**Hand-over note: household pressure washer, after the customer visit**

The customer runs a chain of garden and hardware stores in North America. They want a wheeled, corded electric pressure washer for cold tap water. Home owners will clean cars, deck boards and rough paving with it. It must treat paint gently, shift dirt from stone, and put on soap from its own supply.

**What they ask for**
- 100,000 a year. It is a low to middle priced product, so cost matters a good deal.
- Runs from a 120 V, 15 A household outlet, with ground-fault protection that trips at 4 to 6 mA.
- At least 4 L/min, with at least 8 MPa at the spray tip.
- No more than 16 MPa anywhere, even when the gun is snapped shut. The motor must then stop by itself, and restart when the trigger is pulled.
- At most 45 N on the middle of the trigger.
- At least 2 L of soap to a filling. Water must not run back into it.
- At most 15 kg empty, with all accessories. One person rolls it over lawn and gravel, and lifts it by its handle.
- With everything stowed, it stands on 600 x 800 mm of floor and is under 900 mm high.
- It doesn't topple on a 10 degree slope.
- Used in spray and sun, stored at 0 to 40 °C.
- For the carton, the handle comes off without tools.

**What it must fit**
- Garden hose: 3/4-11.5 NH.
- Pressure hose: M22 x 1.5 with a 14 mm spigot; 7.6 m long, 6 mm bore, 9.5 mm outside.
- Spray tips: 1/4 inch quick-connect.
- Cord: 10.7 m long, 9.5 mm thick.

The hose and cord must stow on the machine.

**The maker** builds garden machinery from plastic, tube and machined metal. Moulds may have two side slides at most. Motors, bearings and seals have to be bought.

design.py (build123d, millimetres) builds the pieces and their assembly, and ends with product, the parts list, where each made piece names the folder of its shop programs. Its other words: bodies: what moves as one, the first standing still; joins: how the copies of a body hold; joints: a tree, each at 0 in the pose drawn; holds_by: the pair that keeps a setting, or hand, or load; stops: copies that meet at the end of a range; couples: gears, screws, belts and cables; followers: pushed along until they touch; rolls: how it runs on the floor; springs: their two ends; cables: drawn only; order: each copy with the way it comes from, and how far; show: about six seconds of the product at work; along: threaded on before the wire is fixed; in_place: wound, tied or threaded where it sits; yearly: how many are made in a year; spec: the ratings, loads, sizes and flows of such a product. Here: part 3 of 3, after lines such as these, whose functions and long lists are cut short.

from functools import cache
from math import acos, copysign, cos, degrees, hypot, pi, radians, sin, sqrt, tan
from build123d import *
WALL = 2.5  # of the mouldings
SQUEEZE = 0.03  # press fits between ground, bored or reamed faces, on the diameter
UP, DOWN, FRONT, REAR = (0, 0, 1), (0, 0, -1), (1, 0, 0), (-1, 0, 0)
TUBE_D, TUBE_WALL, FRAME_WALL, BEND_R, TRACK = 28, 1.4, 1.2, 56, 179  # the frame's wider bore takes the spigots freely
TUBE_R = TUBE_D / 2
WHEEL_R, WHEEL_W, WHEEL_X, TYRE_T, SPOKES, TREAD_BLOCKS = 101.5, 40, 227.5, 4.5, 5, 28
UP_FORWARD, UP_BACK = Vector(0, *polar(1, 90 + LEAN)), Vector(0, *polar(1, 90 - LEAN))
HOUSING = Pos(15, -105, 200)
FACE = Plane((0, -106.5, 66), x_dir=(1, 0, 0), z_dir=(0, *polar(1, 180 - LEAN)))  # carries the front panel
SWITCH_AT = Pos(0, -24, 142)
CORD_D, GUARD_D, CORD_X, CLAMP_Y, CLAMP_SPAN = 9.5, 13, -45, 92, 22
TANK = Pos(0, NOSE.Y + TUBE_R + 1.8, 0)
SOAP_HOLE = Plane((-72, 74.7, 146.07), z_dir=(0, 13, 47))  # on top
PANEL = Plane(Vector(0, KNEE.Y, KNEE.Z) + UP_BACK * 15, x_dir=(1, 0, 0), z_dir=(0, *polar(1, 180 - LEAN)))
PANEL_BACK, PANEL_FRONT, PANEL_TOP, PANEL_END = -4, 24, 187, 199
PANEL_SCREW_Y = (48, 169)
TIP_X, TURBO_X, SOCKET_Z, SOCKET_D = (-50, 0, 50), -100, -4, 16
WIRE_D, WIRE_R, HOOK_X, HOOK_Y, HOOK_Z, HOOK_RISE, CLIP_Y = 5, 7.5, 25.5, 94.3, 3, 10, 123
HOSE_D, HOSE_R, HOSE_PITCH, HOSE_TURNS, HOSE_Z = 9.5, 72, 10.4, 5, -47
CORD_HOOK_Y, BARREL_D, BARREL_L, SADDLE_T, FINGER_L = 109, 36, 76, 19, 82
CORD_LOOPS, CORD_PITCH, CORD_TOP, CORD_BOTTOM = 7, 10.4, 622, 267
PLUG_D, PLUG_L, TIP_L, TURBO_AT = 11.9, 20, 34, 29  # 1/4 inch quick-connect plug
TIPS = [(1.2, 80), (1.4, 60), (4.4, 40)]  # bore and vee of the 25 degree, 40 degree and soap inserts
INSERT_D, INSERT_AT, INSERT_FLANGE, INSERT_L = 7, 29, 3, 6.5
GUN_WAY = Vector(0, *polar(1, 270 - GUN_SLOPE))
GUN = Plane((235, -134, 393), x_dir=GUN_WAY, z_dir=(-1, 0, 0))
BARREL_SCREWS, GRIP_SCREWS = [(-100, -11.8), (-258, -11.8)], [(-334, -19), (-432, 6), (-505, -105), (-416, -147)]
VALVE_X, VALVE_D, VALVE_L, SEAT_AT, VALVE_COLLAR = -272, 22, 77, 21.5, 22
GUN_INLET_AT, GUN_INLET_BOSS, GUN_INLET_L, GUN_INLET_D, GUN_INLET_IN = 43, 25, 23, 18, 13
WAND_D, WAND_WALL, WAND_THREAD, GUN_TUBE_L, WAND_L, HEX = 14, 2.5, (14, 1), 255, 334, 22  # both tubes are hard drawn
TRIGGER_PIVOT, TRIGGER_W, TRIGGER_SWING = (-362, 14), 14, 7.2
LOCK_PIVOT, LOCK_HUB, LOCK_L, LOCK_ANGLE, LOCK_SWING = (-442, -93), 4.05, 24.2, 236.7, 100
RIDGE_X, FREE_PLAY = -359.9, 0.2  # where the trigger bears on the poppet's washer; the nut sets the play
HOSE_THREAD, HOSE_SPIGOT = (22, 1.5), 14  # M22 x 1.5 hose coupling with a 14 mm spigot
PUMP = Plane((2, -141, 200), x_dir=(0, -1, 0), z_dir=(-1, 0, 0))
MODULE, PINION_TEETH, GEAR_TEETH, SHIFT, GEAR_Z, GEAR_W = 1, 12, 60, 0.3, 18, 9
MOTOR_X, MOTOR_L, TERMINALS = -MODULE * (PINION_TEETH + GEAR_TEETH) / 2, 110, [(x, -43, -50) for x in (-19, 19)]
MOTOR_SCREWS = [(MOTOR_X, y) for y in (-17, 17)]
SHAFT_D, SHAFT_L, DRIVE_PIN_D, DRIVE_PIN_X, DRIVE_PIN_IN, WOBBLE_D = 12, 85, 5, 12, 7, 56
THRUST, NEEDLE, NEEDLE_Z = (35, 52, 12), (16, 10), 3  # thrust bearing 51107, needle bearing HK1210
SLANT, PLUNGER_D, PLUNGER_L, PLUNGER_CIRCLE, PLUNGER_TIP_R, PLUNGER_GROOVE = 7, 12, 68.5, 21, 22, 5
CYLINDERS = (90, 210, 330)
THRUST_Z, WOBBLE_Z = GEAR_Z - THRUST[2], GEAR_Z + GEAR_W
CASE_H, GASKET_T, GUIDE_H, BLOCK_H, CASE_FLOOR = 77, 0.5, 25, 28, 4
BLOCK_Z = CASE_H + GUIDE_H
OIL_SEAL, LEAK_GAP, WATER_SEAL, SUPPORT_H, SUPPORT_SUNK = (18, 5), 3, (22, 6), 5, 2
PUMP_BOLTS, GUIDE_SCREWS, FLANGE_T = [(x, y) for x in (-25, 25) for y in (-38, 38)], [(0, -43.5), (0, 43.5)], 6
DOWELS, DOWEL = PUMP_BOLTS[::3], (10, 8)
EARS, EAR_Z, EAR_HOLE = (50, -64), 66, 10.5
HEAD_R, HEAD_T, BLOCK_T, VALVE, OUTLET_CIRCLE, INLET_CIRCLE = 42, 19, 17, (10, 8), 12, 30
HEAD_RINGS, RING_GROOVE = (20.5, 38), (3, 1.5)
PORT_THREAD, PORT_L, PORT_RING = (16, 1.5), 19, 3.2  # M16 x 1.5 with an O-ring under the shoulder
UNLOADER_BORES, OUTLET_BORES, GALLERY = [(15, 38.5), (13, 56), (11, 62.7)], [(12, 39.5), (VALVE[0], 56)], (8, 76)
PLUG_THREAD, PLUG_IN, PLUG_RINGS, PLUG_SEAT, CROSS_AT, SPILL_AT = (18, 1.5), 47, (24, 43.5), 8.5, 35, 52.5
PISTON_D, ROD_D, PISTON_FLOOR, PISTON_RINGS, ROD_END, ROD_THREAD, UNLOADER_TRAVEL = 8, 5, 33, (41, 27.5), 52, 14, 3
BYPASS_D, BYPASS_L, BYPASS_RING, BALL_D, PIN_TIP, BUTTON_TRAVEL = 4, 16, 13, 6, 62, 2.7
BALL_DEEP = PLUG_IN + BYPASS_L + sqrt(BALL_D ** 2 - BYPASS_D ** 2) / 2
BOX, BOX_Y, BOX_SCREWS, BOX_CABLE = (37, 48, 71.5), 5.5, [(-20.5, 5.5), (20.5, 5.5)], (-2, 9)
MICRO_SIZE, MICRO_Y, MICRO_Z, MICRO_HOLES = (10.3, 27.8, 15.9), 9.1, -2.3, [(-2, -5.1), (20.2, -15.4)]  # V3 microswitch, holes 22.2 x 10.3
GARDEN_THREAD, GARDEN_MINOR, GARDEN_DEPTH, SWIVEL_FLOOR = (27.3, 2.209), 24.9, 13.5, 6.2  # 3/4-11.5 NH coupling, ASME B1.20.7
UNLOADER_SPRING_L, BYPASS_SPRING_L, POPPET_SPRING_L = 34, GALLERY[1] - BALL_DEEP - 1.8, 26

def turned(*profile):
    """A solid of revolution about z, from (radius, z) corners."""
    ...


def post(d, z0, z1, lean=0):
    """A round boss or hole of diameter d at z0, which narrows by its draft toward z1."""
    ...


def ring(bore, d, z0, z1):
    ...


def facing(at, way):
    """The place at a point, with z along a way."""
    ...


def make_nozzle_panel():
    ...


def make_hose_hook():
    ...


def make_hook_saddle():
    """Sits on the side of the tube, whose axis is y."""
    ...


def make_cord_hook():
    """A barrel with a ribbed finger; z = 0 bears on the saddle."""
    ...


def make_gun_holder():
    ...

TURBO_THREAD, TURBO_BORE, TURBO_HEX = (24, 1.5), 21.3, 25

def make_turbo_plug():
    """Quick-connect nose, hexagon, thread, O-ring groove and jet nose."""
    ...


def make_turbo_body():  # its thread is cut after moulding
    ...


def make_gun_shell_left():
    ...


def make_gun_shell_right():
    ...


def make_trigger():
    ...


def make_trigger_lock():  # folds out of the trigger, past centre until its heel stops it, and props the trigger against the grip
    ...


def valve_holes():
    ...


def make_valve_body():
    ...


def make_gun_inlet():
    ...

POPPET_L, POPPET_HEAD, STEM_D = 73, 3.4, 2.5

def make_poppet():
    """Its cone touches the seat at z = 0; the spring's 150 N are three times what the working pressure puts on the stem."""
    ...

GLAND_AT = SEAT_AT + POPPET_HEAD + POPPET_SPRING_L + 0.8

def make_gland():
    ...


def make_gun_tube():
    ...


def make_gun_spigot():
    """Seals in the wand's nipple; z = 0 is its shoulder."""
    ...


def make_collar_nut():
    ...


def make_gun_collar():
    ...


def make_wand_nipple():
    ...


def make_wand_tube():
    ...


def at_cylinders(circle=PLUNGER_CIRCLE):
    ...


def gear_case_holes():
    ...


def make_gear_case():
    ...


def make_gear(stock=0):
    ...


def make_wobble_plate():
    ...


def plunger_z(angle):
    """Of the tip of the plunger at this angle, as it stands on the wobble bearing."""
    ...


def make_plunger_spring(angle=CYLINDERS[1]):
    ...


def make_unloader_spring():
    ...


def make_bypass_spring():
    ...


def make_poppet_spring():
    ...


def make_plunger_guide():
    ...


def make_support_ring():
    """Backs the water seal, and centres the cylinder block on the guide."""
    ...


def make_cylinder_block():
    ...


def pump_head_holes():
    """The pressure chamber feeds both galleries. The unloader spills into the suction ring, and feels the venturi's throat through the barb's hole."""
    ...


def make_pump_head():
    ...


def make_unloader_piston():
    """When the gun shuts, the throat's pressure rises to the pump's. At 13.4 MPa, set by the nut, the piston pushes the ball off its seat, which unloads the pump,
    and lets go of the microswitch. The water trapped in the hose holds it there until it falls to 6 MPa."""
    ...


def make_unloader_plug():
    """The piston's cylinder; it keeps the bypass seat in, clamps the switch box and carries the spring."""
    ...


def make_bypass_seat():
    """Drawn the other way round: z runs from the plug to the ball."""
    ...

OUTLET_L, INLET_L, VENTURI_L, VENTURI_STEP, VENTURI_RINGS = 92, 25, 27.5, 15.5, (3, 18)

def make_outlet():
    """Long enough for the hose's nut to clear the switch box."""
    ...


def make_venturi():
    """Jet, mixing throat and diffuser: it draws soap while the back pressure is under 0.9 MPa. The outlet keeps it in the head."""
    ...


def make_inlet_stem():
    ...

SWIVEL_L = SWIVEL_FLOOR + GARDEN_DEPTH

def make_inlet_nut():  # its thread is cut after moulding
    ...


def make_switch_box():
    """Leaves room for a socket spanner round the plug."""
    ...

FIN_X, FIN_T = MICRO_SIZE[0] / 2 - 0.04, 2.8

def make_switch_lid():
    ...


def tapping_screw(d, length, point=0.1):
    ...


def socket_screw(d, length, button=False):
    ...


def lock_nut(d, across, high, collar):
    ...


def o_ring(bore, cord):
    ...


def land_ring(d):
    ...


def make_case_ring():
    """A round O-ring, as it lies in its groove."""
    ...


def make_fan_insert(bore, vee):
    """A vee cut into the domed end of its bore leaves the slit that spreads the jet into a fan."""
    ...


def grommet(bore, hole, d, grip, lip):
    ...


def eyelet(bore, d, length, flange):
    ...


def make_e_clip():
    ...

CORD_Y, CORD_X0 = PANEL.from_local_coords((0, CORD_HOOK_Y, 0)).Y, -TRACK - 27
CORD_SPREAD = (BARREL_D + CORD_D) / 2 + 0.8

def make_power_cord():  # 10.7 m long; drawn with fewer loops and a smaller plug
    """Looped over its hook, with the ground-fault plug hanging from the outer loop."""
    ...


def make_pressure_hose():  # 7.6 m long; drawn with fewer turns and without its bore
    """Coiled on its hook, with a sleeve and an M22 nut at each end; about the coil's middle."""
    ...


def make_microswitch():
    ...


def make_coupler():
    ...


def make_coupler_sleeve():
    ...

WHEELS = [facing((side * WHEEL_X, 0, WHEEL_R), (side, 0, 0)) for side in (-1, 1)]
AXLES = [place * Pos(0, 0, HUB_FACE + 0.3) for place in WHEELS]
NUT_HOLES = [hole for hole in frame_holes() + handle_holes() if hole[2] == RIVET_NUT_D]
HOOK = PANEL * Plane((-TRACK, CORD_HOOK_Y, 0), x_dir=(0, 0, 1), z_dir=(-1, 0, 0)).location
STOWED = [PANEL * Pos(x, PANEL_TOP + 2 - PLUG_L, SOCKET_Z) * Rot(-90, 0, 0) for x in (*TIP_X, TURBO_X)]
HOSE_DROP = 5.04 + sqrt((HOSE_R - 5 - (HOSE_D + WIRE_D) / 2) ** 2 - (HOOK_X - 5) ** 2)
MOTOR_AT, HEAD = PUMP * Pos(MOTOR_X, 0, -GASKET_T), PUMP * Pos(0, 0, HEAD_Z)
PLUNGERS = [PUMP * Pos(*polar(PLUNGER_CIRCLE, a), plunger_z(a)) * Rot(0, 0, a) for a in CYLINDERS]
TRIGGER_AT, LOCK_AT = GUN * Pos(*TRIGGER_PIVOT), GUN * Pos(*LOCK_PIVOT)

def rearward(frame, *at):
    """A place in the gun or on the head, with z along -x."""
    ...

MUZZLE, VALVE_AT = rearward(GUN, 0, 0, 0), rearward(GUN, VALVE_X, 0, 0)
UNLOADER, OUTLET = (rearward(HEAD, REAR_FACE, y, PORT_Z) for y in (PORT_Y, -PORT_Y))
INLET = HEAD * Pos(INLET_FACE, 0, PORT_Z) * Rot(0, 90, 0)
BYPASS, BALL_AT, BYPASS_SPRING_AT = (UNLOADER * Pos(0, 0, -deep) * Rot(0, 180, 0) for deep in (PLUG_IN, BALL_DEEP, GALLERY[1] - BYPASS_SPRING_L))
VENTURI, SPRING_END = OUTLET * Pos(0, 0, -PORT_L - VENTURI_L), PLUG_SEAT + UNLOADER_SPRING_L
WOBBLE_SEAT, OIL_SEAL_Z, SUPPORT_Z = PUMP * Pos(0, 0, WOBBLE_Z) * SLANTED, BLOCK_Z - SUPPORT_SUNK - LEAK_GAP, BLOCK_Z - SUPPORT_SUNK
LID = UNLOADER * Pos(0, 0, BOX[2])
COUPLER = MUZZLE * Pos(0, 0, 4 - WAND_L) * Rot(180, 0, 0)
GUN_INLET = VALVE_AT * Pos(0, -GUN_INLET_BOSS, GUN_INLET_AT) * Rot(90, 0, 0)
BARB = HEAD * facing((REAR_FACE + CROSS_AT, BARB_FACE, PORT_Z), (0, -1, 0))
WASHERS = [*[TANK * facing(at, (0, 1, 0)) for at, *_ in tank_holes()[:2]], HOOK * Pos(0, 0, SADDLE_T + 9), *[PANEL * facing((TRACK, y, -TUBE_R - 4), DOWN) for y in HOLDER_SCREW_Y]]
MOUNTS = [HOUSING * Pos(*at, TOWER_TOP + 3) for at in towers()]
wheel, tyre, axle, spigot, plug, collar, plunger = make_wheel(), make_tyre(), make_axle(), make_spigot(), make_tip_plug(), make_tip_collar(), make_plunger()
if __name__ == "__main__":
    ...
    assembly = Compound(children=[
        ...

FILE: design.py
        PUMP * make_gear_case(),  # Gear case-1
        *[PUMP * Pos(0, 0, z) * ring(SHAFT_D + 0.04, NEEDLE[0], 0, NEEDLE[1]) for z in (NEEDLE_Z, CASE_H + 1)],  # Needle bearing
        PUMP * ring(THRUST[0] + 2, THRUST[1], THRUST_Z, GEAR_Z - 4.05),  # Thrust bearing seat-1
        PUMP * ring(*THRUST[:2], GEAR_Z - 4, GEAR_Z),  # Thrust bearing race-1

        PUMP * Pos(0, 0, GEAR_Z) * make_gear(),  # Gear-1
        PUMP * Pos(0, 0, WOBBLE_Z) * make_wobble_plate(),  # Wobble plate-1
        PUMP * Pos(0, 0, NEEDLE_Z + 1) * turned((0, 0), (SHAFT_D / 2 - 0.4, 0), (SHAFT_D / 2, 1), (SHAFT_D / 2, SHAFT_L - 1), (SHAFT_D / 2 - 0.4, SHAFT_L), (0, SHAFT_L)),  # Wobble shaft-1
        PUMP * Pos(DRIVE_PIN_X, 0, WOBBLE_Z + DRIVE_PIN_IN - 16) * post(DRIVE_PIN_D, 0, 16),  # Drive pin-1
        WOBBLE_SEAT * (ring(*THRUST[:2], 0, 4) + ring(THRUST[0] + 2, THRUST[1], 4, THRUST[2])),  # Wobble bearing-1
        *[place * plunger for place in PLUNGERS],  # Plunger
        *[place * Pos(0, 0, PLUNGER_GROOVE + 0.05) * make_e_clip() for place in PLUNGERS],  # Spring retainer
        PLUNGERS[0] * Pos(0, 0, PLUNGER_GROOVE + 1.15) * make_plunger_spring(CYLINDERS[0]),  # Top plunger spring-1
        *[place * Pos(0, 0, PLUNGER_GROOVE + 1.15) * make_plunger_spring() for place in PLUNGERS[1:]],  # Plunger spring
        *[PUMP * Pos(*at, CASE_H - DOWEL[1] / 2) * ring(8.4, DOWEL[0], 0, DOWEL[1]) for at in DOWELS],  # Dowel sleeve
        PUMP * Pos(0, 0, CASE_H + RING_GROOVE[1] / 2) * make_case_ring(),  # Case O-ring-1
        PUMP * Pos(0, 0, CASE_H) * make_plunger_guide(),  # Plunger guide-1
        *[PUMP * Pos(*at, CASE_H + FLANGE_T) * socket_screw(5, 20) for at in GUIDE_SCREWS],  # Guide screw
        *[PUMP * Pos(*at, OIL_SEAL_Z) * ring(PLUNGER_D - 0.75, OIL_SEAL[0] + 0.04, -OIL_SEAL[1], 0) for at in at_cylinders()],  # Oil seal
        *[PUMP * Pos(*at, SUPPORT_Z) * make_support_ring() for at in at_cylinders()],  # Support ring
        *[PUMP * Pos(*at, SUPPORT_Z + SUPPORT_H) * ring(PLUNGER_D - 1.3, WATER_SEAL[0] + 0.04, 0, WATER_SEAL[1]) for at in at_cylinders()],  # Water seal
        PUMP * Pos(0, 0, BLOCK_Z) * make_cylinder_block(),  # Cylinder block-1
        *[HEAD * Pos(*at) * ring(5, VALVE[0] + SQUEEZE, -VALVE[1], 0) for at in at_cylinders(INLET_CIRCLE) + at_cylinders(OUTLET_CIRCLE)],  # Check valve
        HEAD * make_pump_head(),  # Pump head-1
        OUTLET * Pos(0, 0, -OUTLET_BORES[1][1]) * ring(5, VALVE[0] + SQUEEZE, 0, 9),  # Non-return valve-1

        HEAD * Pos(0, 0, RING_GROOVE[1] / 2) * o_ring(40, 2),  # Pressure O-ring-1
        HEAD * Pos(0, 0, RING_GROOVE[1] / 2) * o_ring(75, 2),  # Suction O-ring-1
        *[HEAD * Pos(*at, HEAD_T) * socket_screw(8, 90) for at in PUMP_BOLTS],  # Pump bolt
        BYPASS_SPRING_AT * make_bypass_spring(),  # Bypass spring-1
        BALL_AT * Sphere(BALL_D / 2),  # Bypass ball-1
        BYPASS * make_bypass_seat(),  # Bypass seat-1
        BYPASS * Pos(0, 0, BYPASS_RING) * land_ring(UNLOADER_BORES[2][0]),  # Seat O-ring-1
        UNLOADER * make_unloader_piston(),  # Unloader piston-1
        UNLOADER * Pos(0, 0, -PISTON_RINGS[0]) * land_ring(PISTON_D),  # Piston O-ring-1
        UNLOADER * Pos(0, 0, -PISTON_RINGS[1]) * o_ring(3.2, 1),  # Rod O-ring-1
        UNLOADER * make_unloader_plug(),  # Unloader plug-1
        UNLOADER * Pos(0, 0, -PLUG_RINGS[0]) * land_ring(UNLOADER_BORES[0][0]),  # Plug O-ring-1
        UNLOADER * Pos(0, 0, -PLUG_RINGS[1]) * land_ring(UNLOADER_BORES[1][0]),  # Plug nose O-ring-1
        UNLOADER * Pos(0, 0, PLUG_SEAT) * make_unloader_spring(),  # Unloader spring-1
        UNLOADER * Pos(0, 0, SPRING_END) * ring(4.3, 15, 0, 1.5),  # Unloader washer-1
        UNLOADER * Pos(0, 0, SPRING_END + 1.5) * lock_nut(4, 7, 3.2, 5),  # Unloader nut-1
        UNLOADER * make_switch_box(),  # Switch box-1
        LID * make_switch_lid(),  # Switch box lid-1

        *[LID * Pos(*at, 2) * tapping_screw(2.9, 13) for at in BOX_SCREWS],  # Lid screw
        LID * Pos(*BOX_CABLE) * grommet(6.9, 9.8, 12, 2, 1.5),  # Cable grommet-1
        LID * make_microswitch(),  # Microswitch-1
        UNLOADER * Pos(0, 0, ROD_END) * post(3, 0, 5.5),  # Microswitch button-1
        *[LID * facing((-MICRO_SIZE[0] / 2, y, z), REAR) * socket_screw(3, 18) for y, z in MICRO_HOLES],  # Switch screw
        *[LID * facing((FIN_X + FIN_T - 0.01 * (-z - 3), y, z), FRONT) * lock_nut(3, 5.5, 2.4, 4) for y, z in MICRO_HOLES],  # Switch nut
        OUTLET * make_outlet(),  # Outlet-1
        VENTURI * make_venturi(),  # Venturi-1
        VENTURI * Pos(0, 0, VENTURI_RINGS[0]) * land_ring(OUTLET_BORES[1][0]),  # Venturi O-ring-1
        VENTURI * Pos(0, 0, VENTURI_RINGS[1]) * land_ring(OUTLET_BORES[0][0]),  # Venturi nose O-ring-1
        BARB * turned((1.2, -8), (3, -8), (3, 0), (5, 0), (5, 8), (2.2, 8), (2.2, 13), (2.8, 13), (2, 18), (1.2, 18)),  # Soap barb-1
        INLET * make_inlet_stem(),  # Inlet stem-1
        *[place * Pos(0, 0, -PORT_RING / 2) * o_ring(13.3, 2.2) for place in (INLET, OUTLET)],  # Port O-ring
        INLET * Pos(0, 0, INLET_L - SWIVEL_FLOOR) * make_inlet_nut(),  # Inlet nut-1
        INLET * Pos(0, 0, INLET_L + 0.1) * turned((7, 0), (12.7, 0), (12.7, 3), (8, 3), (5, 7), (0.5, 8), (0.5, 7.5), (4.7, 6.6), (7, 3)),  # Inlet screen-1
        *[place * turn * turned((3.5, -3), (7.5, -3), (7.5, 0), (EAR_HOLE / 2 + 0.1, 0), (EAR_HOLE / 2 + 0.1, 2.4), (3.5, 2.4)) for place in MOUNTS for turn in (Pos(), Pos(0, 0, 5) * Rot(180, 0, 0))],  # Rubber sleeve
        *[place * Pos(0, 0, 8) * eyelet(5, 7, 11, 15) for place in MOUNTS],  # Mount sleeve
        *[place * Pos(0, 0, 8.8) * tapping_screw(4.8, 25) for place in MOUNTS],  # Mount screw
        PANEL * make_nozzle_panel(),  # Nozzle panel-1
        *[PANEL * facing((x, y, -TUBE_R), DOWN) * tapping_screw(3.5, 35, point=0.4) for x in (-TRACK, TRACK) for y in PANEL_SCREW_Y],  # Panel screw
        *[place * Pos(0, 0, PLUG_L - 2 - WALL) * grommet(PLUG_D - 0.5, SOCKET_D + 0.4, 21, WALL, 2) for place in STOWED],  # Tip grommet
        *[place * plug for place in STOWED[:3]],  # Tip plug
        STOWED[0] * Pos(0, 0, INSERT_AT) * make_fan_insert(*TIPS[0]),  # Fan insert 25-1
        STOWED[1] * Pos(0, 0, INSERT_AT) * make_fan_insert(*TIPS[1]),  # Fan insert 40-1
        STOWED[2] * Pos(0, 0, INSERT_AT) * make_fan_insert(*TIPS[2]),  # Soap insert-1
        *[place * Pos(0, 0, PLUG_L + 2) * collar for place in STOWED[:3]],  # Tip collar
        STOWED[3] * make_turbo_plug(),  # Turbo plug-1
        STOWED[3] * Pos(0, 0, TURBO_AT + 17.3) * o_ring(18, 2),  # Turbo O-ring-1
        STOWED[3] * Pos(0, 0, TURBO_AT) * make_turbo_body(),  # Turbo body-1
        STOWED[3] * Pos(0, 0, TURBO_AT) * turned((2, 30), (4.5, 30), (4.5, 58), (3, 65), (7.55, 65), (7.55, 68), (0.5, 68), (0.5, 60), (2, 58)),  # Turbo rotor-1
        PANEL * make_hose_hook(),  # Hose hook-1
        PANEL * Pos(0, HOOK_Y, HOOK_Z) * Rot(HOOK_RISE, 0, 0) * Pos(0, -HOSE_DROP, HOSE_Z) * make_pressure_hose(),  # Pressure hose-1
        HOOK * make_hook_saddle(),  # Hook saddle-1
        HOOK * Pos(0, 0, SADDLE_T) * make_cord_hook(),  # Cord hook-1
        WASHERS[2] * Pos(0, 0, 1.6) * socket_screw(6, 30, True),  # Hook screw-1
        make_power_cord(),  # Power cord-1
        PANEL * make_gun_holder(),  # Gun holder-1
        *[place * Pos(0, 0, 1.6) * socket_screw(6, 20, True) for place in WASHERS[3:]],  # Holder screw
        GUN * make_gun_shell_left(),  # Gun shell left-1
        GUN * make_gun_shell_right(),  # Gun shell right-1
        *[GUN * Pos(*at, 3) * tapping_screw(2.9, 13) for at in GRIP_SCREWS],  # Gun screw
        *[GUN * Pos(*at, 3) * tapping_screw(2.9, 9.5) for at in BARREL_SCREWS],  # Barrel screw
        GUN * make_trigger(),  # Trigger-1
        TRIGGER_AT * Pos(0, 0, -15) * post(4, 0, 30),  # Trigger pin-1
        LOCK_AT * Rot(0, 0, LOCK_ANGLE) * make_trigger_lock(),  # Trigger lock-1
        LOCK_AT * Pos(0, 0, LOCK_HUB) * ring(3.2, 7, 0, 0.5),  # Lock washer-1
        LOCK_AT * Pos(0, 0, -7) * post(3, 0, 14),  # Lock pin-1
        VALVE_AT * make_valve_body(),  # Valve body-1
        GUN_INLET * make_gun_inlet(),  # Gun inlet-1
        VALVE_AT * Pos(0, 0, SEAT_AT) * make_poppet(),  # Poppet-1
        VALVE_AT * Pos(0, 0, SEAT_AT + POPPET_HEAD) * make_poppet_spring(),  # Poppet spring-1
        VALVE_AT * Pos(0, 0, GLAND_AT - 0.8) * ring(2.7, 10, 0, 0.8),  # Spring washer-1
        VALVE_AT * Pos(0, 0, GLAND_AT) * make_gland(),  # Gland-1
        VALVE_AT * Pos(0, 0, GLAND_AT + 2) * o_ring(8.3, 1.5),  # Gland O-ring-1
        VALVE_AT * Pos(0, 0, GLAND_AT + 1) * o_ring(2.4, 1.5),  # Stem O-ring-1
        rearward(GUN, RIDGE_X - FREE_PLAY, 0, 0) * ring(3.2, 7, 0, 0.5),  # Poppet washer-1
        rearward(GUN, RIDGE_X - FREE_PLAY - 0.5, 0, 0) * lock_nut(2.5, 5, 2, 2.75),  # Poppet nut-1
        MUZZLE * Pos(0, 0, 31) * make_gun_tube(),  # Gun tube-1
        MUZZLE * Pos(0, 0, 18) * make_gun_spigot(),  # Gun spigot-1
        MUZZLE * Pos(0, 0, 12.3) * o_ring(10.5, 2),  # Spigot O-ring-1
        MUZZLE * make_collar_nut(),  # Collar nut-1
        MUZZLE * make_gun_collar(),  # Gun collar-1
        MUZZLE * make_wand_nipple(),  # Wand nipple-1
        MUZZLE * Pos(0, 0, -8 - WAND_L) * make_wand_tube(),  # Wand tube-1
        COUPLER * make_coupler(),  # Quick coupler-1
        COUPLER * make_coupler_sleeve(),  # Coupler sleeve-1
    ])


# The product

def at(place, *p):
    return list((place * Pos(*p)).position)


def way(place, *v):
    return list(Vector(at(place, *v)) - Vector(at(place, 0, 0, 0)))


def copies(name, count):
    return [f"{name}-{k + 1}" for k in range(count)]


def thread(male, size, z0, z1, **more):
    return {"male": male, "d": size[0], "pitch": size[1], "from": [0, 0, z0], "to": [0, 0, z1], **more}


def tapped(holes):
    return [{"male": False, "d": d, "pitch": pitch[0], "from": list(mouth), "to": list(Vector(mouth) + Vector(into) * deep)} for mouth, into, d, deep, how, *pitch in holes if how == "tap"]


def put(what, come_from, travel=60, **more):
    return {"put": [what] if isinstance(what, str) else what, "from": list(come_from), "travel": travel, **more}


def group(name, first, *steps):
    return {"group": name, "steps": [{"put": [first]}, *steps]}


def lead(colour, *points, d=3):
    return {"d": d, "finish": colour + " rubber", "through": [["cart", list(p), list(v)] for p, v in points]}


BLACK, SLATE, GREY = "#303236 plastic", "#5a5f66 plastic", "#c4c8cc plastic"
STEEL, BRASS, ALLOY, FORGED = "mild steel S235", "brass C360", "aluminium A380", "aluminium 6061-T6"
MADE = {  # name: material, finish, threads
    # the PP and ABS outside are UV-stabilised grades, the card is oil-proof fibre sheet, and the 304 of the springs is hard spring wire
    # the top plunger's spring is the same as the other two, and is listed apart because it stands at another length
    "Frame": (STEEL, "black paint"), "Crossbar": (STEEL, "black paint"), "Handle": (STEEL, "black paint"), "Handle spigot": (STEEL, "black paint"),
    "Grip": ("foam", "black rubber"), "Foot": ("rubber EPDM", "black rubber"), "Wheel chock": ("rubber EPDM", "black rubber"), "Wheel": ("PP", GREY), "Tyre": ("TPE", "black rubber"),
    "Axle": ("cold-heading steel C10C", "zinc steel"), "Tank": ("HDPE", "#e8e8e2 plastic"), "Tank cap": ("TPE", "black rubber"),
    "Lower housing": ("PP V0", SLATE), "Upper housing": ("PP V0", GREY), "Front panel": ("ABS", SLATE), "Cord clamp": ("PA6", BLACK), "Fan housing": ("PP V0", BLACK), "Air deflector": ("PP V0", BLACK),
    "Gear case": (ALLOY, "aluminium", tapped(gear_case_holes())), "Motor gasket": ("card", "grey plastic"), "Gear": ("sintered steel", "steel"), "Wobble plate": ("steel C45", "steel"),
    "Plunger": ("stainless steel 420", "stainless steel"), "Top plunger spring": ("spring steel", "steel"), "Plunger spring": ("spring steel", "steel"),
    "Plunger guide": (ALLOY, "aluminium"), "Support ring": (BRASS, "brass"), "Cylinder block": (FORGED, "aluminium"), "Pump head": (FORGED, "aluminium", tapped(pump_head_holes())),
    "Unloader piston": ("stainless steel 304", "stainless steel", [thread(True, (4, 0.7), ROD_END - ROD_THREAD, ROD_END)]), "Bypass seat": ("stainless steel 303", "stainless steel"),
    "Unloader spring": ("stainless steel 304", "stainless steel"), "Bypass spring": ("stainless steel 304", "stainless steel"),
    "Unloader plug": (BRASS, "brass", [thread(True, PLUG_THREAD, -14.5, -1)]),
    "Switch box": ("PA6-GF30 V0", BLACK), "Switch box lid": ("PA6-GF30 V0", BLACK),
    "Outlet": (BRASS, "brass", [thread(True, PORT_THREAD, -PORT_L, -PORT_RING), thread(True, HOSE_THREAD, OUTLET_L - 13, OUTLET_L)]), "Venturi": (BRASS, "brass"),
    "Inlet stem": (BRASS, "brass", [thread(True, PORT_THREAD, -PORT_L, -PORT_RING)]), "Inlet nut": ("PA6-GF30", BLACK, [thread(False, GARDEN_THREAD, SWIVEL_L - 10, SWIVEL_L)]),
    "Nozzle panel": ("PP", GREY), "Tip plug": (BRASS, "brass"), "Tip collar": ("PP", BLACK),
    "Turbo plug": (BRASS, "brass", [thread(True, TURBO_THREAD, TURBO_AT + 3, TURBO_AT + 11)]), "Turbo body": ("PPS-GF40", BLACK, [thread(False, TURBO_THREAD, 0, 11)]),
    "Hose hook": ("steel C45", "zinc steel"), "Hook saddle": ("PP", BLACK), "Cord hook": ("PP", SLATE), "Gun holder": ("PP", BLACK),
    "Gun shell left": ("PP", SLATE), "Gun shell right": ("PP", SLATE), "Trigger": ("PA6-GF30", GREY), "Trigger lock": ("acetal (POM)", GREY),
    "Valve body": ("brass CW617N", "brass", tapped(valve_holes())), "Gun inlet": (BRASS, "brass", [thread(True, WAND_THREAD, -GUN_INLET_IN, -2), thread(True, HOSE_THREAD, GUN_INLET_L - 13, GUN_INLET_L)]),
    "Poppet": ("stainless steel 304", "stainless steel", [thread(True, (STEM_D, 0.45), POPPET_L - 8.7, POPPET_L)]), "Poppet spring": ("stainless steel 304", "stainless steel"),
    "Gland": (BRASS, "brass", [thread(True, (14, 1), 8.6, VALVE_L - GLAND_AT - 2)]),
    "Gun tube": ("stainless steel 304", "stainless steel", [thread(True, WAND_THREAD, 0, 14), thread(True, WAND_THREAD, GUN_TUBE_L - 14, GUN_TUBE_L)]),
    "Gun spigot": (BRASS, "brass", [thread(False, WAND_THREAD, 11, 27)]), "Collar nut": (BRASS, "brass", [thread(False, HOSE_THREAD, 2, 19)]), "Gun collar": ("PP", SLATE),
    "Wand nipple": (BRASS, "brass", [thread(True, HOSE_THREAD, 5, 18), thread(False, WAND_THREAD, -22, -6)]),
    "Wand tube": ("stainless steel 304", "stainless steel", [thread(True, (14, 1.5), 0, 12), thread(True, WAND_THREAD, WAND_L - 14, WAND_L)])}
STANDARD = {
    "Foot screw": "ISO7380 M6x16", "Tank screw": "ISO7380 M6x20", "Holder screw": "ISO7380 M6x20", "Hook screw": "ISO7380 M6x30", "Axle washer": "ISO7089 M12", "Hub washer": "ISO7089 M12",
    "Housing bolt": "ISO4762 M6x45", "Housing nut": "ISO7040 M6", "Rim screw": "TAPPING 4.2x25", "Pocket screw": "TAPPING 4.2x19", "Front panel screw": "TAPPING 2.9x13",
    "Clamp screw": "TAPPING 3.5x16", "Mount screw": "TAPPING 4.8x25", "Gun screw": "TAPPING 2.9x13", "Barrel screw": "TAPPING 2.9x9.5", "Poppet washer": "ISO7089 M3", "Housing washer": "ISO7089 M6", "Lid screw": "TAPPING 2.9x13", "Switch screw": "ISO4762 M3x18", "Switch nut": "ISO10511 M3", "Poppet nut": "ISO10511 M2.5",
    "Motor screw": "ISO4762 M5x12", "Guide screw": "ISO4762 M5x20", "Pump bolt": "ISO4762 M8x90", "Unloader nut": "ISO10511 M4",
    "Drive pin": "ISO2338 5x16", "Trigger pin": "ISO2338 4x30", "Spring retainer": "DIN6799 9",
    "Pressure O-ring": "ORING 40x2", "Suction O-ring": "ORING 75x2", "Port O-ring": "ORING 13.3x2.2", "Venturi O-ring": "ORING 7.5x1.5", "Venturi nose O-ring": "ORING 9.5x1.5", "Turbo O-ring": "ORING 18x2",
    "Piston O-ring": "ORING 5.5x1.5", "Rod O-ring": "ORING 3.2x1", "Seat O-ring": "ORING 8.5x1.5", "Plug O-ring": "ORING 12.5x1.5", "Plug nose O-ring": "ORING 10.5x1.5",
    "Gland O-ring": "ORING 8.3x1.5", "Stem O-ring": "ORING 2.4x1.5", "Spigot O-ring": "ORING 10.5x2"}
MOTOR = "universal motor 120 V 1680 W 15000 rpm, double insulated, with pinion, shaft seal, fan, suppressor and thermal cut-out"
ROCKER, MICRO, COUPLING = "sealed two-pole rocker switch 125 V 20 A IP65", "sealed V3 microswitch 125 V 25 A, 1.5 hp motor rating, IP67, normally open, long overtravel, with sheathed cable", "1/4 inch quick coupler with sprung sleeve, balls and O-ring, M14 x 1.5"
UNITS = {  # name: what is bought, material, finish, grams, more
    "Spring button": ("spring button clip 6 mm for 25 mm tube", "spring steel", "zinc steel", 4, {"flexible": True}),
    "Axle clip": ("R-clip 2.4 mm", "spring steel", "zinc steel", 3, {}),
    "Rivet nut": ("flush rivet nut M6", "steel", "zinc steel", 3, {"threads": [thread(False, (6, 1), 0.75, 12)]}),
    "Large washer": ("washer ISO 7093 M6, zinc plated", "steel", "zinc steel", 2.8, {}),
    "Power switch": (ROCKER, "PA6", BLACK, 14, {}), "Rocker": (ROCKER, "PA6", BLACK, 3, {}),
    "Motor": (MOTOR, "steel", "steel", 1600, {"threads": [{**thread(False, (5, 0.8), 0, -11), "from": [0, y, 0], "to": [0, y, -11]} for _, y in MOTOR_SCREWS]}),
    "Motor rotor": (MOTOR, "steel", "steel", 750, {}),
    "Thrust bearing seat": ("thrust ball bearing 51107", "steel", "steel", 50, {}), "Thrust bearing race": ("thrust ball bearing 51107", "steel", "steel", 30, {}),
    "Wobble bearing": ("thrust ball bearing 51107, 35 x 52 x 12", "steel", "steel", 80, {}), "Needle bearing": ("drawn-cup needle roller bearing HK1210, 12 x 16 x 10", "steel", "steel", 4.6, {}),
    "Wobble shaft": ("hardened and ground shaft 12 h6 x 85, 60 HRC", "bearing steel 100Cr6", "steel", 75, {}), "Dowel sleeve": ("hollow dowel 8.4 x 10 x 8", "steel", "steel", 1.4, {}),

    "Case O-ring": ("O-ring 82 x 2 NBR", "rubber NBR", "black rubber", 1, {}),
    "Oil seal": ("oil seal 12 x 18 x 5", "rubber NBR", "black rubber", 1, {}), "Water seal": ("high-pressure U-cup seal 12 x 22 x 6 with backing ring", "rubber NBR", "black rubber", 2, {}),
    # the seven valves are drawn as open cages, without their sprung poppets
    "Check valve": ("sprung check valve cartridge 10 x 8 with its seal", "stainless steel 304", "stainless steel", 2, {}), "Non-return valve": ("sprung check valve cartridge 10 x 9 with its seal", "stainless steel 304", "stainless steel", 2, {}),
    "Microswitch": (MICRO, "PBT-GF30", BLACK, 9, {}), "Microswitch button": (MICRO, "acetal (POM)", GREY, 0.05, {}),
    **{f"Fan insert {fan}": (f"flat-fan nozzle insert {fan} degrees, size 021 (4.5 L/min at 8.8 MPa), hardened stainless", "stainless steel 420", "stainless steel", 1.4, {}) for fan in (25, 40)},
    "Soap insert": ("flat-fan nozzle insert 65 degrees, size 20 (4.5 L/min at 0.1 MPa), stainless", "stainless steel 420", "stainless steel", 0.7, {}),
    "Bypass ball": ("ball 6 mm, stainless", "stainless steel 420", "stainless steel", 0.9, {}),
    "Unloader washer": ("washer 4.3 x 15 x 1.5, stainless", "stainless steel 304", "stainless steel", 1.9, {}),
    "Cable grommet": ("grommet 7 x 9.5 x 2", "rubber EPDM", "black rubber", 1, {}), "Mount sleeve": ("flanged sleeve 5 x 7 x 11, zinc plated", "steel", "zinc steel", 3, {}),
    "Soap barb": ("injector barb M6 with ball, spring and sealing ring", "brass", "brass", 8, {"threads": [thread(True, (6, 1), -8, 0)]}),
    "Inlet screen": ("3/4 inch hose washer with screen", "rubber EPDM", "black rubber", 2, {}),
    "Rubber sleeve": ("anti-vibration shoulder bush 7 x 10.5 x 15", "rubber NR", "black rubber", 2, {}), "Tip grommet": ("nozzle grommet 16 x 2.5", "rubber EPDM", "black rubber", 2, {}),
    "Turbo rotor": ("turbo nozzle rotor with ceramic seat and O-ring", "PA6-GF30", GREY, 5, {}), "Spring washer": ("washer 2.7 x 10 x 0.8, stainless", "stainless steel 304", "stainless steel", 0.4, {}),
    "Lock washer": ("light wave spring 3.2 x 7 x 0.12, stainless, free height 1.2, 10 N at 0.5", "stainless steel 304", "stainless steel", 0.1, {"flexible": True}),
    "Lock pin": ("grooved pin ISO 8740 3 x 14, stainless", "stainless steel 304", "stainless steel", 0.8, {}),
    "Panel screw": ("thread-forming screw for plastics 3.5 x 35, blunt", "steel", "zinc steel", 2.4, {"threads": [thread(True, (3.5, -1.5), -35, 0)]}),
    "Foot sleeve": ("flanged sleeve 6.2 x 8 x 3.5, zinc plated", "steel", "zinc steel", 1.2, {}), "Tank grommet": ("grommet 6 x 9 x 2", "rubber EPDM", "black rubber", 1, {}),
    "Cord guard": ("bend relief sleeve for 9.5 mm cord, 13 mm hole", "rubber EPDM", "black rubber", 4, {}),
    "Pressure hose": ("high-pressure hose 6 mm bore, 20 MPa, M22 x 1.5 nuts", "TPU", BLACK, 600, {}),
    "Power cord": ("mains cord 2 x 14 AWG with ground-fault plug 120 V 15 A", "TPE", BLACK, 1100, {}),
    "Quick coupler": (COUPLING, "brass", "brass", 55, {"threads": [thread(False, (14, 1.5), 0, 12)]}), "Coupler sleeve": (COUPLING, "brass", "brass", 22, {})}

P, H = PUMP.location, HOUSING
X, Y, Z = Vector(1, 0, 0), Vector(0, 1, 0), Vector(0, 0, 1)
TO_HEAD, FORWARD, ALONG_HANDLE, GUN_UP = PUMP.z_dir, PANEL.z_dir, PANEL.y_dir, GUN.y_dir

STROKE = 2 * PLUNGER_CIRCLE * tan(radians(SLANT))
TIP_PLUGS, INSERTS = copies("Tip plug", 3), ["Fan insert 25-1", "Fan insert 40-1", "Soap insert-1"]
PLUNGER_SPRINGS = ["Top plunger spring-1", *copies("Plunger spring", 2)]
NUT_OWNERS = ["Frame-1"] * 4 + ["Handle-1"] * 3
SIDES = ((1, -X), (2, X))
SPLIT = (-65, -99, 244)  # where the microswitch's cable parts into its cores, inside the housing

product = {
    "name": "Electric pressure washer",
    "yearly": 100000,
    "pieces": {
        **{name: {"folder": name.lower().replace(" ", "_"), "material": material, "finish": finish, **({"threads": threads[0]} if threads else {})} for name, (material, finish, *threads) in MADE.items()},
        **{name: {"bought": size} for name, size in STANDARD.items()},
        **{name: {"bought": what, "material": material, "finish": finish, "grams": grams, **more} for name, (what, material, finish, grams, more) in UNITS.items()}},
    "bodies": {
        # gun, wand, tips, hose, cord, tank cap, chocks and handle come off by hand, and the turbo rotor whirls in its seat; all are listed with the cart, as stowed
        "cart": ["Frame-1"],
        "left wheel": ["Wheel-1", "Tyre-1"], "right wheel": ["Wheel-2", "Tyre-2"], "rocker": ["Rocker-1"], "rotor": ["Motor rotor-1"],
        # only the lower race of the wobble bearing turns with the plate; the upper one nods under the plungers
        "wobble": ["Gear-1", "Wobble plate-1", "Wobble shaft-1", "Drive pin-1", "Wobble bearing-1", "Thrust bearing race-1"],
        **{f"plunger {k}": [f"Plunger-{k}", f"Spring retainer-{k}"] for k in (1, 2, 3)},
        "unloader": ["Unloader piston-1", "Piston O-ring-1", "Rod O-ring-1", "Unloader washer-1", "Unloader nut-1"], "button": ["Microswitch button-1"], "ball": ["Bypass ball-1"], "swivel": ["Inlet nut-1", "Inlet screen-1"],
        "trigger": ["Trigger-1", "Lock pin-1", "Lock washer-1"], "lock": ["Trigger lock-1"], "poppet": ["Poppet-1", "Poppet washer-1", "Poppet nut-1"], "sleeve": ["Coupler sleeve-1"]},
    "joins": [
        ["Crossbar-1", "Frame-1", "weld"],  # MIG
        *[[f"Handle spigot-{k}", "Handle-1", "solder"] for k in (1, 2)],  # torch brazed
        *[[f"Spring button-{k}", other, "snap"] for k in (1, 2) for other in (f"Handle spigot-{k}", "Frame-1")],
        *[[nut, owner, "crimp"] for nut, owner in zip(copies("Rivet nut", 7), NUT_OWNERS)],  # set with a bulge behind the tube's wall, which isn't drawn
        ["Grip-1", "Handle-1", "press"], *[[chock, "Crossbar-1", "snap"] for chock in copies("Wheel chock", 2)],
        *[[f"Tyre-{k}", f"Wheel-{k}", "overmould"] for k in (1, 2)], *[[f"Axle clip-{k}", f"Axle-{k}", "snap"] for k in (1, 2)],
        ["Tank cap-1", "Tank-1", "snap"], ["Tank grommet-1", "Tank-1", "snap"], ["Power switch-1", "Upper housing-1", "snap"], ["Cable grommet-1", "Switch box lid-1", "snap"],
        *[[part, "Gear case-1", "press"] for part in ("Needle bearing-1", *copies("Dowel sleeve", 2))], ["Needle bearing-2", "Plunger guide-1", "press"],
        ["Thrust bearing race-1", "Gear-1", "press"], ["Wobble bearing-1", "Wobble plate-1", "press"], ["Drive pin-1", "Wobble plate-1", "press"],
        *[["Wobble shaft-1", other, "press"] for other in ("Gear-1", "Wobble plate-1")], *[[insert, plug, "press"] for insert, plug in zip(INSERTS, TIP_PLUGS)],
        *[[seal, "Plunger guide-1", "press"] for seal in copies("Oil seal", 3)], *[[part, "Cylinder block-1", "press"] for part in copies("Water seal", 3) + copies("Check valve", 6)],
        ["Non-return valve-1", "Pump head-1", "press"], ["Inlet screen-1", "Inlet nut-1", "press"], *[[bush, "Gear case-1", "press"] for bush in copies("Rubber sleeve", 4)],
        *[[f"Tip {part}-{k + 1}", plug, how] for k, plug in enumerate(TIP_PLUGS) for part, how in (("collar", "snap"), ("grommet", "press"))], ["Turbo plug-1", "Tip grommet-4", "press"], ["Turbo rotor-1", "Turbo body-1", "press"],
        *[[part, "Nozzle panel-1", "snap"] for part in copies("Tip grommet", 4)],
        ["Hose hook-1", "Nozzle panel-1", "snap"], ["Pressure hose-1", "Hose hook-1", "rests"],
        ["Power cord-1", "Cord hook-1", "tie"],  # its loops only hang on the hook, behind the finger
        *[[tube, end, "glue"] for tube, ends in (("Gun inlet-1", ("Valve body-1",)), ("Gun tube-1", ("Valve body-1", "Gun spigot-1")), ("Wand tube-1", ("Wand nipple-1", "Quick coupler-1"))) for end in ends],  # anaerobic sealant in the threads
        # the screws of motor, pump, foot, tank, hook and holder, the gland and the unloader's plug have thread locker, which isn't listed
        ["Gun collar-1", "Collar nut-1", "overmould"], ["Lock pin-1", "Trigger-1", "press"], *[[f"Gun shell {side}-1", "Gun holder-1", "snap"] for side in ("left", "right")]],
    "joints": [
        *[{"name": side + " wheel", "type": "hinge", "on": "cart", "moves": side + " wheel", "at": at(place, 0, 0, 0), "axis": list(X)} for side, place in zip(("left", "right"), WHEELS)],
        {"name": "power", "type": "hinge", "on": "cart", "moves": "rocker", "at": at(H * SWITCH_AT, 0, 0, 0), "axis": list(X), "range": [0, 19], "holds_by": ["Rocker-1", "Power switch-1"]},
        {"name": "motor", "type": "hinge", "on": "cart", "moves": "rotor", "at": at(P, MOTOR_X, 0, 0), "axis": list(TO_HEAD)},
        {"name": "wobble", "type": "hinge", "on": "cart", "moves": "wobble", "at": at(P, 0, 0, GEAR_Z), "axis": list(TO_HEAD)},
        *[{"name": f"plunger {k + 1}", "type": "slide", "on": "cart", "moves": f"plunger {k + 1}", "at": at(place, 0, 0, 35), "axis": list(TO_HEAD),
           "range": [plunger_z(90) - plunger_z(a), plunger_z(90) + STROKE - plunger_z(a)]} for k, (a, place) in enumerate(zip(CYLINDERS, PLUNGERS))],
        {"name": "unloader", "type": "slide", "on": "cart", "moves": "unloader", "at": at(UNLOADER, 0, 0, -PISTON_RINGS[1]), "axis": list(-Y), "range": [0, UNLOADER_TRAVEL], "holds_by": "load"},
        {"name": "button", "type": "slide", "on": "cart", "moves": "button", "at": at(LID, 0, 0, -17), "axis": list(-Y), "range": [0, BUTTON_TRAVEL]},
        {"name": "bypass", "type": "slide", "on": "cart", "moves": "ball", "at": at(BALL_AT, 0, 0, 0), "axis": list(-Y), "range": [0, PIN_TIP + UNLOADER_TRAVEL + BALL_D / 2 - BALL_DEEP]},
        {"name": "swivel", "type": "hinge", "on": "cart", "moves": "swivel", "at": at(INLET, 0, 0, INLET_L), "axis": list(Y)},
        {"name": "trigger", "type": "hinge", "on": "cart", "moves": "trigger", "at": at(TRIGGER_AT, 0, 0, 0), "axis": list(X), "range": [0, TRIGGER_SWING], "holds_by": "hand"},
        {"name": "lock", "type": "hinge", "on": "trigger", "moves": "lock", "at": at(LOCK_AT, 0, 0, 0), "axis": list(X), "range": [0, LOCK_SWING], "holds_by": ["Lock washer-1", "Trigger lock-1"]},
        {"name": "poppet", "type": "slide", "on": "cart", "moves": "poppet", "at": at(VALVE_AT, 0, 0, GLAND_AT), "axis": list(-GUN_WAY), "range": [0, 1.7]},
        {"name": "sleeve", "type": "slide", "on": "cart", "moves": "sleeve", "at": at(COUPLER, 0, 0, 30), "axis": list(-GUN_WAY), "range": [0, 5], "holds_by": ["Coupler sleeve-1", "Quick coupler-1"]}],
    "stops": [{"joint": "lock", "at": LOCK_SWING, "between": ["Trigger lock-1", "Trigger-1"]},
              {"joint": "trigger", "at": TRIGGER_SWING, "between": ["Trigger-1", "Gun shell right-1"]}, {"joint": "unloader", "at": UNLOADER_TRAVEL, "between": ["Unloader piston-1", "Bypass seat-1"]}],
    "couples": [{"follows": "wobble", "drive": "motor", "ratio": -PINION_TEETH / GEAR_TEETH, "between": ["Gear-1", "Motor rotor-1"]}],
    "followers": [*[{"joint": f"plunger {k}", "between": [f"Plunger-{k}", "Wobble bearing-1"], "toward": -1} for k in (1, 2, 3)],
                  {"joint": "button", "between": ["Microswitch button-1", "Unloader piston-1"], "toward": 1}, {"joint": "bypass", "between": ["Bypass ball-1", "Unloader piston-1"], "toward": -1},
                  {"joint": "poppet", "between": ["Poppet washer-1", "Trigger-1"], "toward": -1}],
    "springs": [*[{"copy": spring, "from": ["cart", at(place, 0, 0, CASE_H - plunger_z(a))], "to": [f"plunger {k + 1}", at(place, 0, 0, PLUNGER_GROOVE + 1.15)]} for k, (spring, place, a) in enumerate(zip(PLUNGER_SPRINGS, PLUNGERS, CYLINDERS))],
                {"copy": "Unloader spring-1", "from": ["cart", at(UNLOADER, 0, 0, PLUG_SEAT)], "to": ["unloader", at(UNLOADER, 0, 0, SPRING_END)]},
                {"copy": "Bypass spring-1", "from": ["cart", at(BYPASS_SPRING_AT, 0, 0, BYPASS_SPRING_L)], "to": ["ball", at(BYPASS_SPRING_AT, 0, 0, 0)]},
                {"copy": "Poppet spring-1", "from": ["cart", at(VALVE_AT, 0, 0, GLAND_AT - 0.8)], "to": ["poppet", at(VALVE_AT, 0, 0, SEAT_AT + POPPET_HEAD)]}],
    "rolls": {"along": list(Y), "wheels": [["left wheel", "Tyre-1"], ["right wheel", "Tyre-2"]]},  # it is tipped back off its foot to roll
    "cables": [  # double insulated, so no earth: plug, two-pole switch, microswitch, motor with its cut-out, and back; the crimped joints aren't drawn
        lead("black", ((CORD_X0, CORD_Y - CORD_SPREAD, CORD_BOTTOM + 40), -Z), ((-200, 45, 250), (0.3, 1, -0.5)), ((-130, 90, 222), X), (at(H, CORD_X, 145, 0), -Y), (at(H, CORD_X, 70, 0), -Y), d=CORD_D),
        *[lead(colour, (at(H, CORD_X + x / 3, 70, 0), -Y), (at(H, -25 + x, 44, 30), (0.2, -0.3, 1)), (at(H, x, 12, 75), (0, -1, 0.8)), (at(H * SWITCH_AT, x, 7, -30), Z)) for colour, x in (("black", -5.5), ("white", 5.5))],
        lead("black", (at(LID, *BOX_CABLE, MICRO_Z), Y), (at(LID, *BOX_CABLE, 10), Y), (at(LID, -4, 26, 22), Z), (at(LID, -8, 38, -5), -Y), ((-130, -80, 246), (0.1, -1, -0.3)), ((-112, -99, 240), X), (SPLIT, X), d=7),
        lead("black", (at(H * SWITCH_AT, -5.5, -7, -30), -Z), ((-35, -112, 262), (-1, 0.3, -0.6)), (SPLIT, -X)),
        # the motor's leads come up to it from below, so that water drips off them
        lead("red", (SPLIT, X), ((-15, -64, 238), (1, 0.6, -0.6)), ((30, -48, 190), (0.5, 0, -1)), ((48, -70, 138), (0.2, -1, -0.3)), (at(MOTOR_AT * Pos(*TERMINALS[0]), 0, -6, 0), Z)),
        lead("white", (at(H * SWITCH_AT, 5.5, -7, -30), -Z), ((40, -162, 200), -Z), ((50, -140, 138), (0.1, 1, -0.3)), (at(MOTOR_AT * Pos(*TERMINALS[1]), 0, -6, 0), Z)),
        lead("grey", (at(BARB, 0, 0, 9), -Z), (at(BARB, 0, 0, 20), -Z), ((-132, -118, 134), (0.4, -1, 0.1)), ((-122, -165, 142), -Y), ((-120, -200, 146), -Y), ((-98, -234, 162), (1, -0.2, 0.3)),
             (at(TANK * SOAP_HOLE.location, 0, 0, 3), -SOAP_HOLE.z_dir), (at(TANK * SOAP_HOLE.location, 0, 0, -8), -SOAP_HOLE.z_dir), (at(TANK, -72, 0, 46), (0, -0.6, -1)), d=6)],
    "order": [  # tyres and gun collar are not slid on but moulded onto their inserts
        {"put": ["Frame-1"]}, put("Crossbar-1", Z, 60, turn={"at": [0, HOUSING.position.Y, WHEEL_R], "axis": list(Z), "angle": 30}),
        *[put(f"Rivet nut-{k + 1}", -Vector(hole[1]), 20) for k, hole in enumerate(NUT_HOLES[:4])],
        put("Foot-1", -Z), put(copies("Foot sleeve", 2), -Z), put(copies("Foot screw", 2), -Z), group("tank", "Tank-1", put("Tank grommet-1", SOAP_HOLE.z_dir, 20)), put("@tank", Z, 200), put(copies("Large washer", 2), Y, 20), put(copies("Tank screw", 2), Y, 30), put("Tank cap-1", UP_FORWARD),
        put("Lower housing-1", Z, 350), put(copies("Housing washer", 4), Z), put(copies("Housing bolt", 4), Z), put(copies("Housing nut", 4), -Z, 20),
        group("wobble", "Wobble plate-1", *[put(part, -TO_HEAD, 20) for part in ("Drive pin-1", "Gear-1", "Thrust bearing race-1")], put("Wobble bearing-1", way(WOBBLE_SEAT, 0, 0, 1), 20),
              put("Wobble shaft-1", TO_HEAD)),  # the pin lines gear and plate up, and the shaft is pressed through both down to the anvil's stop
        *[group(f"plunger {k + 1}", f"Plunger-{k + 1}", put(f"Spring retainer-{k + 1}", way(place, -1, 0, 0), 25), put(PLUNGER_SPRINGS[k], TO_HEAD, 70)) for k, place in enumerate(PLUNGERS)],
        group("guide", "Plunger guide-1", put(["Needle bearing-2", "Case O-ring-1"], -TO_HEAD, 20), put(copies("Oil seal", 3), TO_HEAD, 20), *[put(f"@plunger {k}", -TO_HEAD) for k in (1, 2, 3)]),  # the oil seals hold the plungers in
        group("block", "Cylinder block-1", put(copies("Water seal", 3), -TO_HEAD), put(copies("Support ring", 3), -TO_HEAD), put(copies("Check valve", 6), TO_HEAD)),
        group("piston", "Unloader piston-1", put("Piston O-ring-1", -Y, 30), put("Rod O-ring-1", Y, 90)), group("seat", "Bypass seat-1", put("Seat O-ring-1", -Y, 20)),
        group("plug", "Unloader plug-1", put("Plug O-ring-1", -Y, 30), put("Plug nose O-ring-1", -Y, 20), put("@piston", -Y, 110)),
        group("lid", "Switch box lid-1", put("Cable grommet-1", Y, 20), put(["Microswitch-1", "Microswitch button-1"], X, 30), put(copies("Switch screw", 2), X, 30), put(copies("Switch nut", 2), -X, 20)),
        group("inlet", "Inlet stem-1", put("Inlet nut-1", Y), put("Port O-ring-1", Y, 30), put("Inlet screen-1", -Y)),
        group("venturi", "Venturi-1", put("Venturi O-ring-1", -Y, 20), put("Venturi nose O-ring-1", Y, 20)), group("outlet", "Outlet-1", put("Port O-ring-2", -Y, 30)),
        group("head", "Pump head-1", put(["Pressure O-ring-1", "Suction O-ring-1"], -TO_HEAD, 20), put("Soap barb-1", -Z, 20),
              *[put(part, Y, 90) for part in ("Non-return valve-1", "@venturi", "@outlet", "Bypass spring-1", "Bypass ball-1", "@seat", "Switch box-1")],
              *[put(part, Y, 140) for part in ("@plug", "Unloader spring-1", "Unloader washer-1", "Unloader nut-1")], put("@lid", Y), put(copies("Lid screw", 2), Y, 20), put("@inlet", -Y)),
        # the gear case takes 60 ml of oil for life before the guide's screws draw the springs down; the pump bolts are drawn to 16 N m, 10 kN each, metal to metal; the oil isn't listed
        group("pump", "Gear case-1", put(["Needle bearing-1", *copies("Dowel sleeve", 2)], TO_HEAD, 90), put("Thrust bearing seat-1", TO_HEAD, 90), put("Motor gasket-1", -TO_HEAD), put(["Motor-1", "Motor rotor-1"], -TO_HEAD),
              put(copies("Motor screw", 2), TO_HEAD, 100), put("@wobble", TO_HEAD, 100), put("@guide", TO_HEAD), put(copies("Guide screw", 2), TO_HEAD, 30), put("@block", TO_HEAD), put("@head", TO_HEAD),
              put(copies("Pump bolt", 4), TO_HEAD, 100), put("Fan housing-1", X, 140), put("Air deflector-1", X), put(copies("Rubber sleeve", 4)[::2], -Z, 20), put(copies("Rubber sleeve", 4)[1::2], Z, 20)),
        {"put": ["@pump"], "path": [[0, 0, 98], [0, -50, 0], [0, 0, 150]]}, put(copies("Mount sleeve", 2), Z, 20), put(copies("Mount screw", 2), Z), put("Cord guard-1", Z, 20), put("Cord clamp-1", Z, 20), put(copies("Clamp screw", 2), Z, 30),
        group("cover", "Upper housing-1", put(["Power switch-1", "Rocker-1"], Z), put("Front panel-1", FACE.z_dir), put(copies("Front panel screw", 2), FACE.z_dir, 30)),
        put("@cover", Z, 200), put(copies("Rim screw", 4) + copies("Pocket screw", 2), Z, 30),
        *[step for k, out in SIDES for step in (group(f"wheel {k}", f"Wheel-{k}", put(f"Tyre-{k}", out), put(f"Axle-{k}", out, 100), put(f"Hub washer-{k}", -out)),
                                                put(f"@wheel {k}", out, 80), put(f"Axle washer-{k}", -out, 9), put(f"Axle clip-{k}", way(AXLES[k - 1], 1, 0, 0), 30))],
        put(copies("Wheel chock", 2), -Z),
        *[group(f"tip {k + 1}", plug, put(INSERTS[k], -ALONG_HANDLE, 40), put(f"Tip collar-{k + 1}", ALONG_HANDLE, 20)) for k, plug in enumerate(TIP_PLUGS)],
        group("turbo nose", "Turbo body-1", put("Turbo rotor-1", -ALONG_HANDLE, 80)), group("tip 4", "Turbo plug-1", put("Turbo O-ring-1", ALONG_HANDLE, 20), put("@turbo nose", ALONG_HANDLE)),
        group("handle", "Handle-1", put(copies("Handle spigot", 2), -UP_FORWARD, 40), *[put(f"Rivet nut-{k}", -FORWARD, 20) for k in (5, 6)], put("Rivet nut-7", -X, 20), {"put": ["Grip-1"], "along": "Handle-1"},
              put(copies("Spring button", 2), -UP_FORWARD, 80), put("Nozzle panel-1", FORWARD), put(copies("Panel screw", 4), -FORWARD), put(copies("Tip grommet", 4), ALONG_HANDLE, 20), put("Hose hook-1", -ALONG_HANDLE - FORWARD * 0.12, 40, turn={"at": at(PANEL.location, 0, PANEL_TOP - 1, HOOK_Z), "axis": list(X), "angle": 7}),
              put("Hook saddle-1", -X), put("Cord hook-1", -X), put("Large washer-3", -X, 90), put("Hook screw-1", -X, 110), put("Gun holder-1", -FORWARD),
              put(copies("Large washer", 5)[3:], -FORWARD, 20), put(copies("Holder screw", 2), -FORWARD, 30)),
        put("@handle", UP_FORWARD, 100), *[put(f"@tip {k}", ALONG_HANDLE, 30) for k in (1, 2, 3, 4)],
        {"put": ["Power cord-1"], "in_place": "wound"}, {"put": ["Pressure hose-1"], "in_place": "wound"},  # both are coiled in the hand and hung up
        group("gland", "Gland-1", put(["Gland O-ring-1", "Stem O-ring-1"], GUN_WAY, 20)),
        group("trigger", "Trigger-1", put("Trigger lock-1", -GUN_WAY, 40), put("Lock washer-1", -GUN_WAY, 40), put("Lock pin-1", X, 20)),

        group("collar", "Collar nut-1", put("Gun collar-1", -GUN_WAY, 40)), group("spigot", "Gun spigot-1", put("Spigot O-ring-1", GUN_WAY, 20)),
        group("valve", "Valve body-1", put("Gun inlet-1", -GUN_UP, 20), put("Gun tube-1", GUN_WAY, 20), *[put(part, -GUN_WAY, 80) for part in ("Poppet-1", "Poppet spring-1", "Spring washer-1", "@gland", "@trigger", "Poppet washer-1", "Poppet nut-1")],
              put("@collar", GUN_WAY, 100), put("@spigot", GUN_WAY)),
        group("gun", "Gun shell right-1", put("@valve", -X), put("Trigger pin-1", -X), put("Gun shell left-1", -X), put(copies("Gun screw", 4) + copies("Barrel screw", 2), -X),
              put("Wand nipple-1", GUN_WAY), put("Wand tube-1", GUN_WAY), put(["Quick coupler-1", "Coupler sleeve-1"], GUN_WAY)),
        put("@gun", GUN_UP, 150)],
    "show": [{"move": {"power": 19}, "seconds": 0.5}, {"move": {"trigger": TRIGGER_SWING}, "seconds": 0.5}, {"move": {"motor": 3600}, "seconds": 3.5, "steady": True},
             {"move": {"trigger": 0, "unloader": UNLOADER_TRAVEL}, "seconds": 0.5}, {"move": {"roll": 200}, "seconds": 1}],
    "spec": {"volts": 120, "watts": 1680, "grams": 12600,
             "mates": [["Outlet-1", "M22x1.5"], ["Gun inlet-1", "M22x1.5"]],
             "work": [{"drive": "trigger", "by": "hand", "out": "poppet", "travel": 1.5, "newtons": 100}],
             "loads": [{"in": name, "bar": 134} for name in ("Pump head-1", "Cylinder block-1", "Valve body-1", "Wand tube-1")],
             "flows": [{"of": "water", "bar": 134, "in": at(INLET, 0, 0, INLET_L - 2), "out": at(OUTLET, 0, 0, OUTLET_L - 3), "bore": 1.2},
                       {"of": "water", "bar": 134, "in": at(GUN_INLET, 0, 0, 8), "out": at(COUPLER, 0, 0, 18), "open": {"trigger": TRIGGER_SWING}, "shut": {"trigger": 0}, "bore": 1}]}}
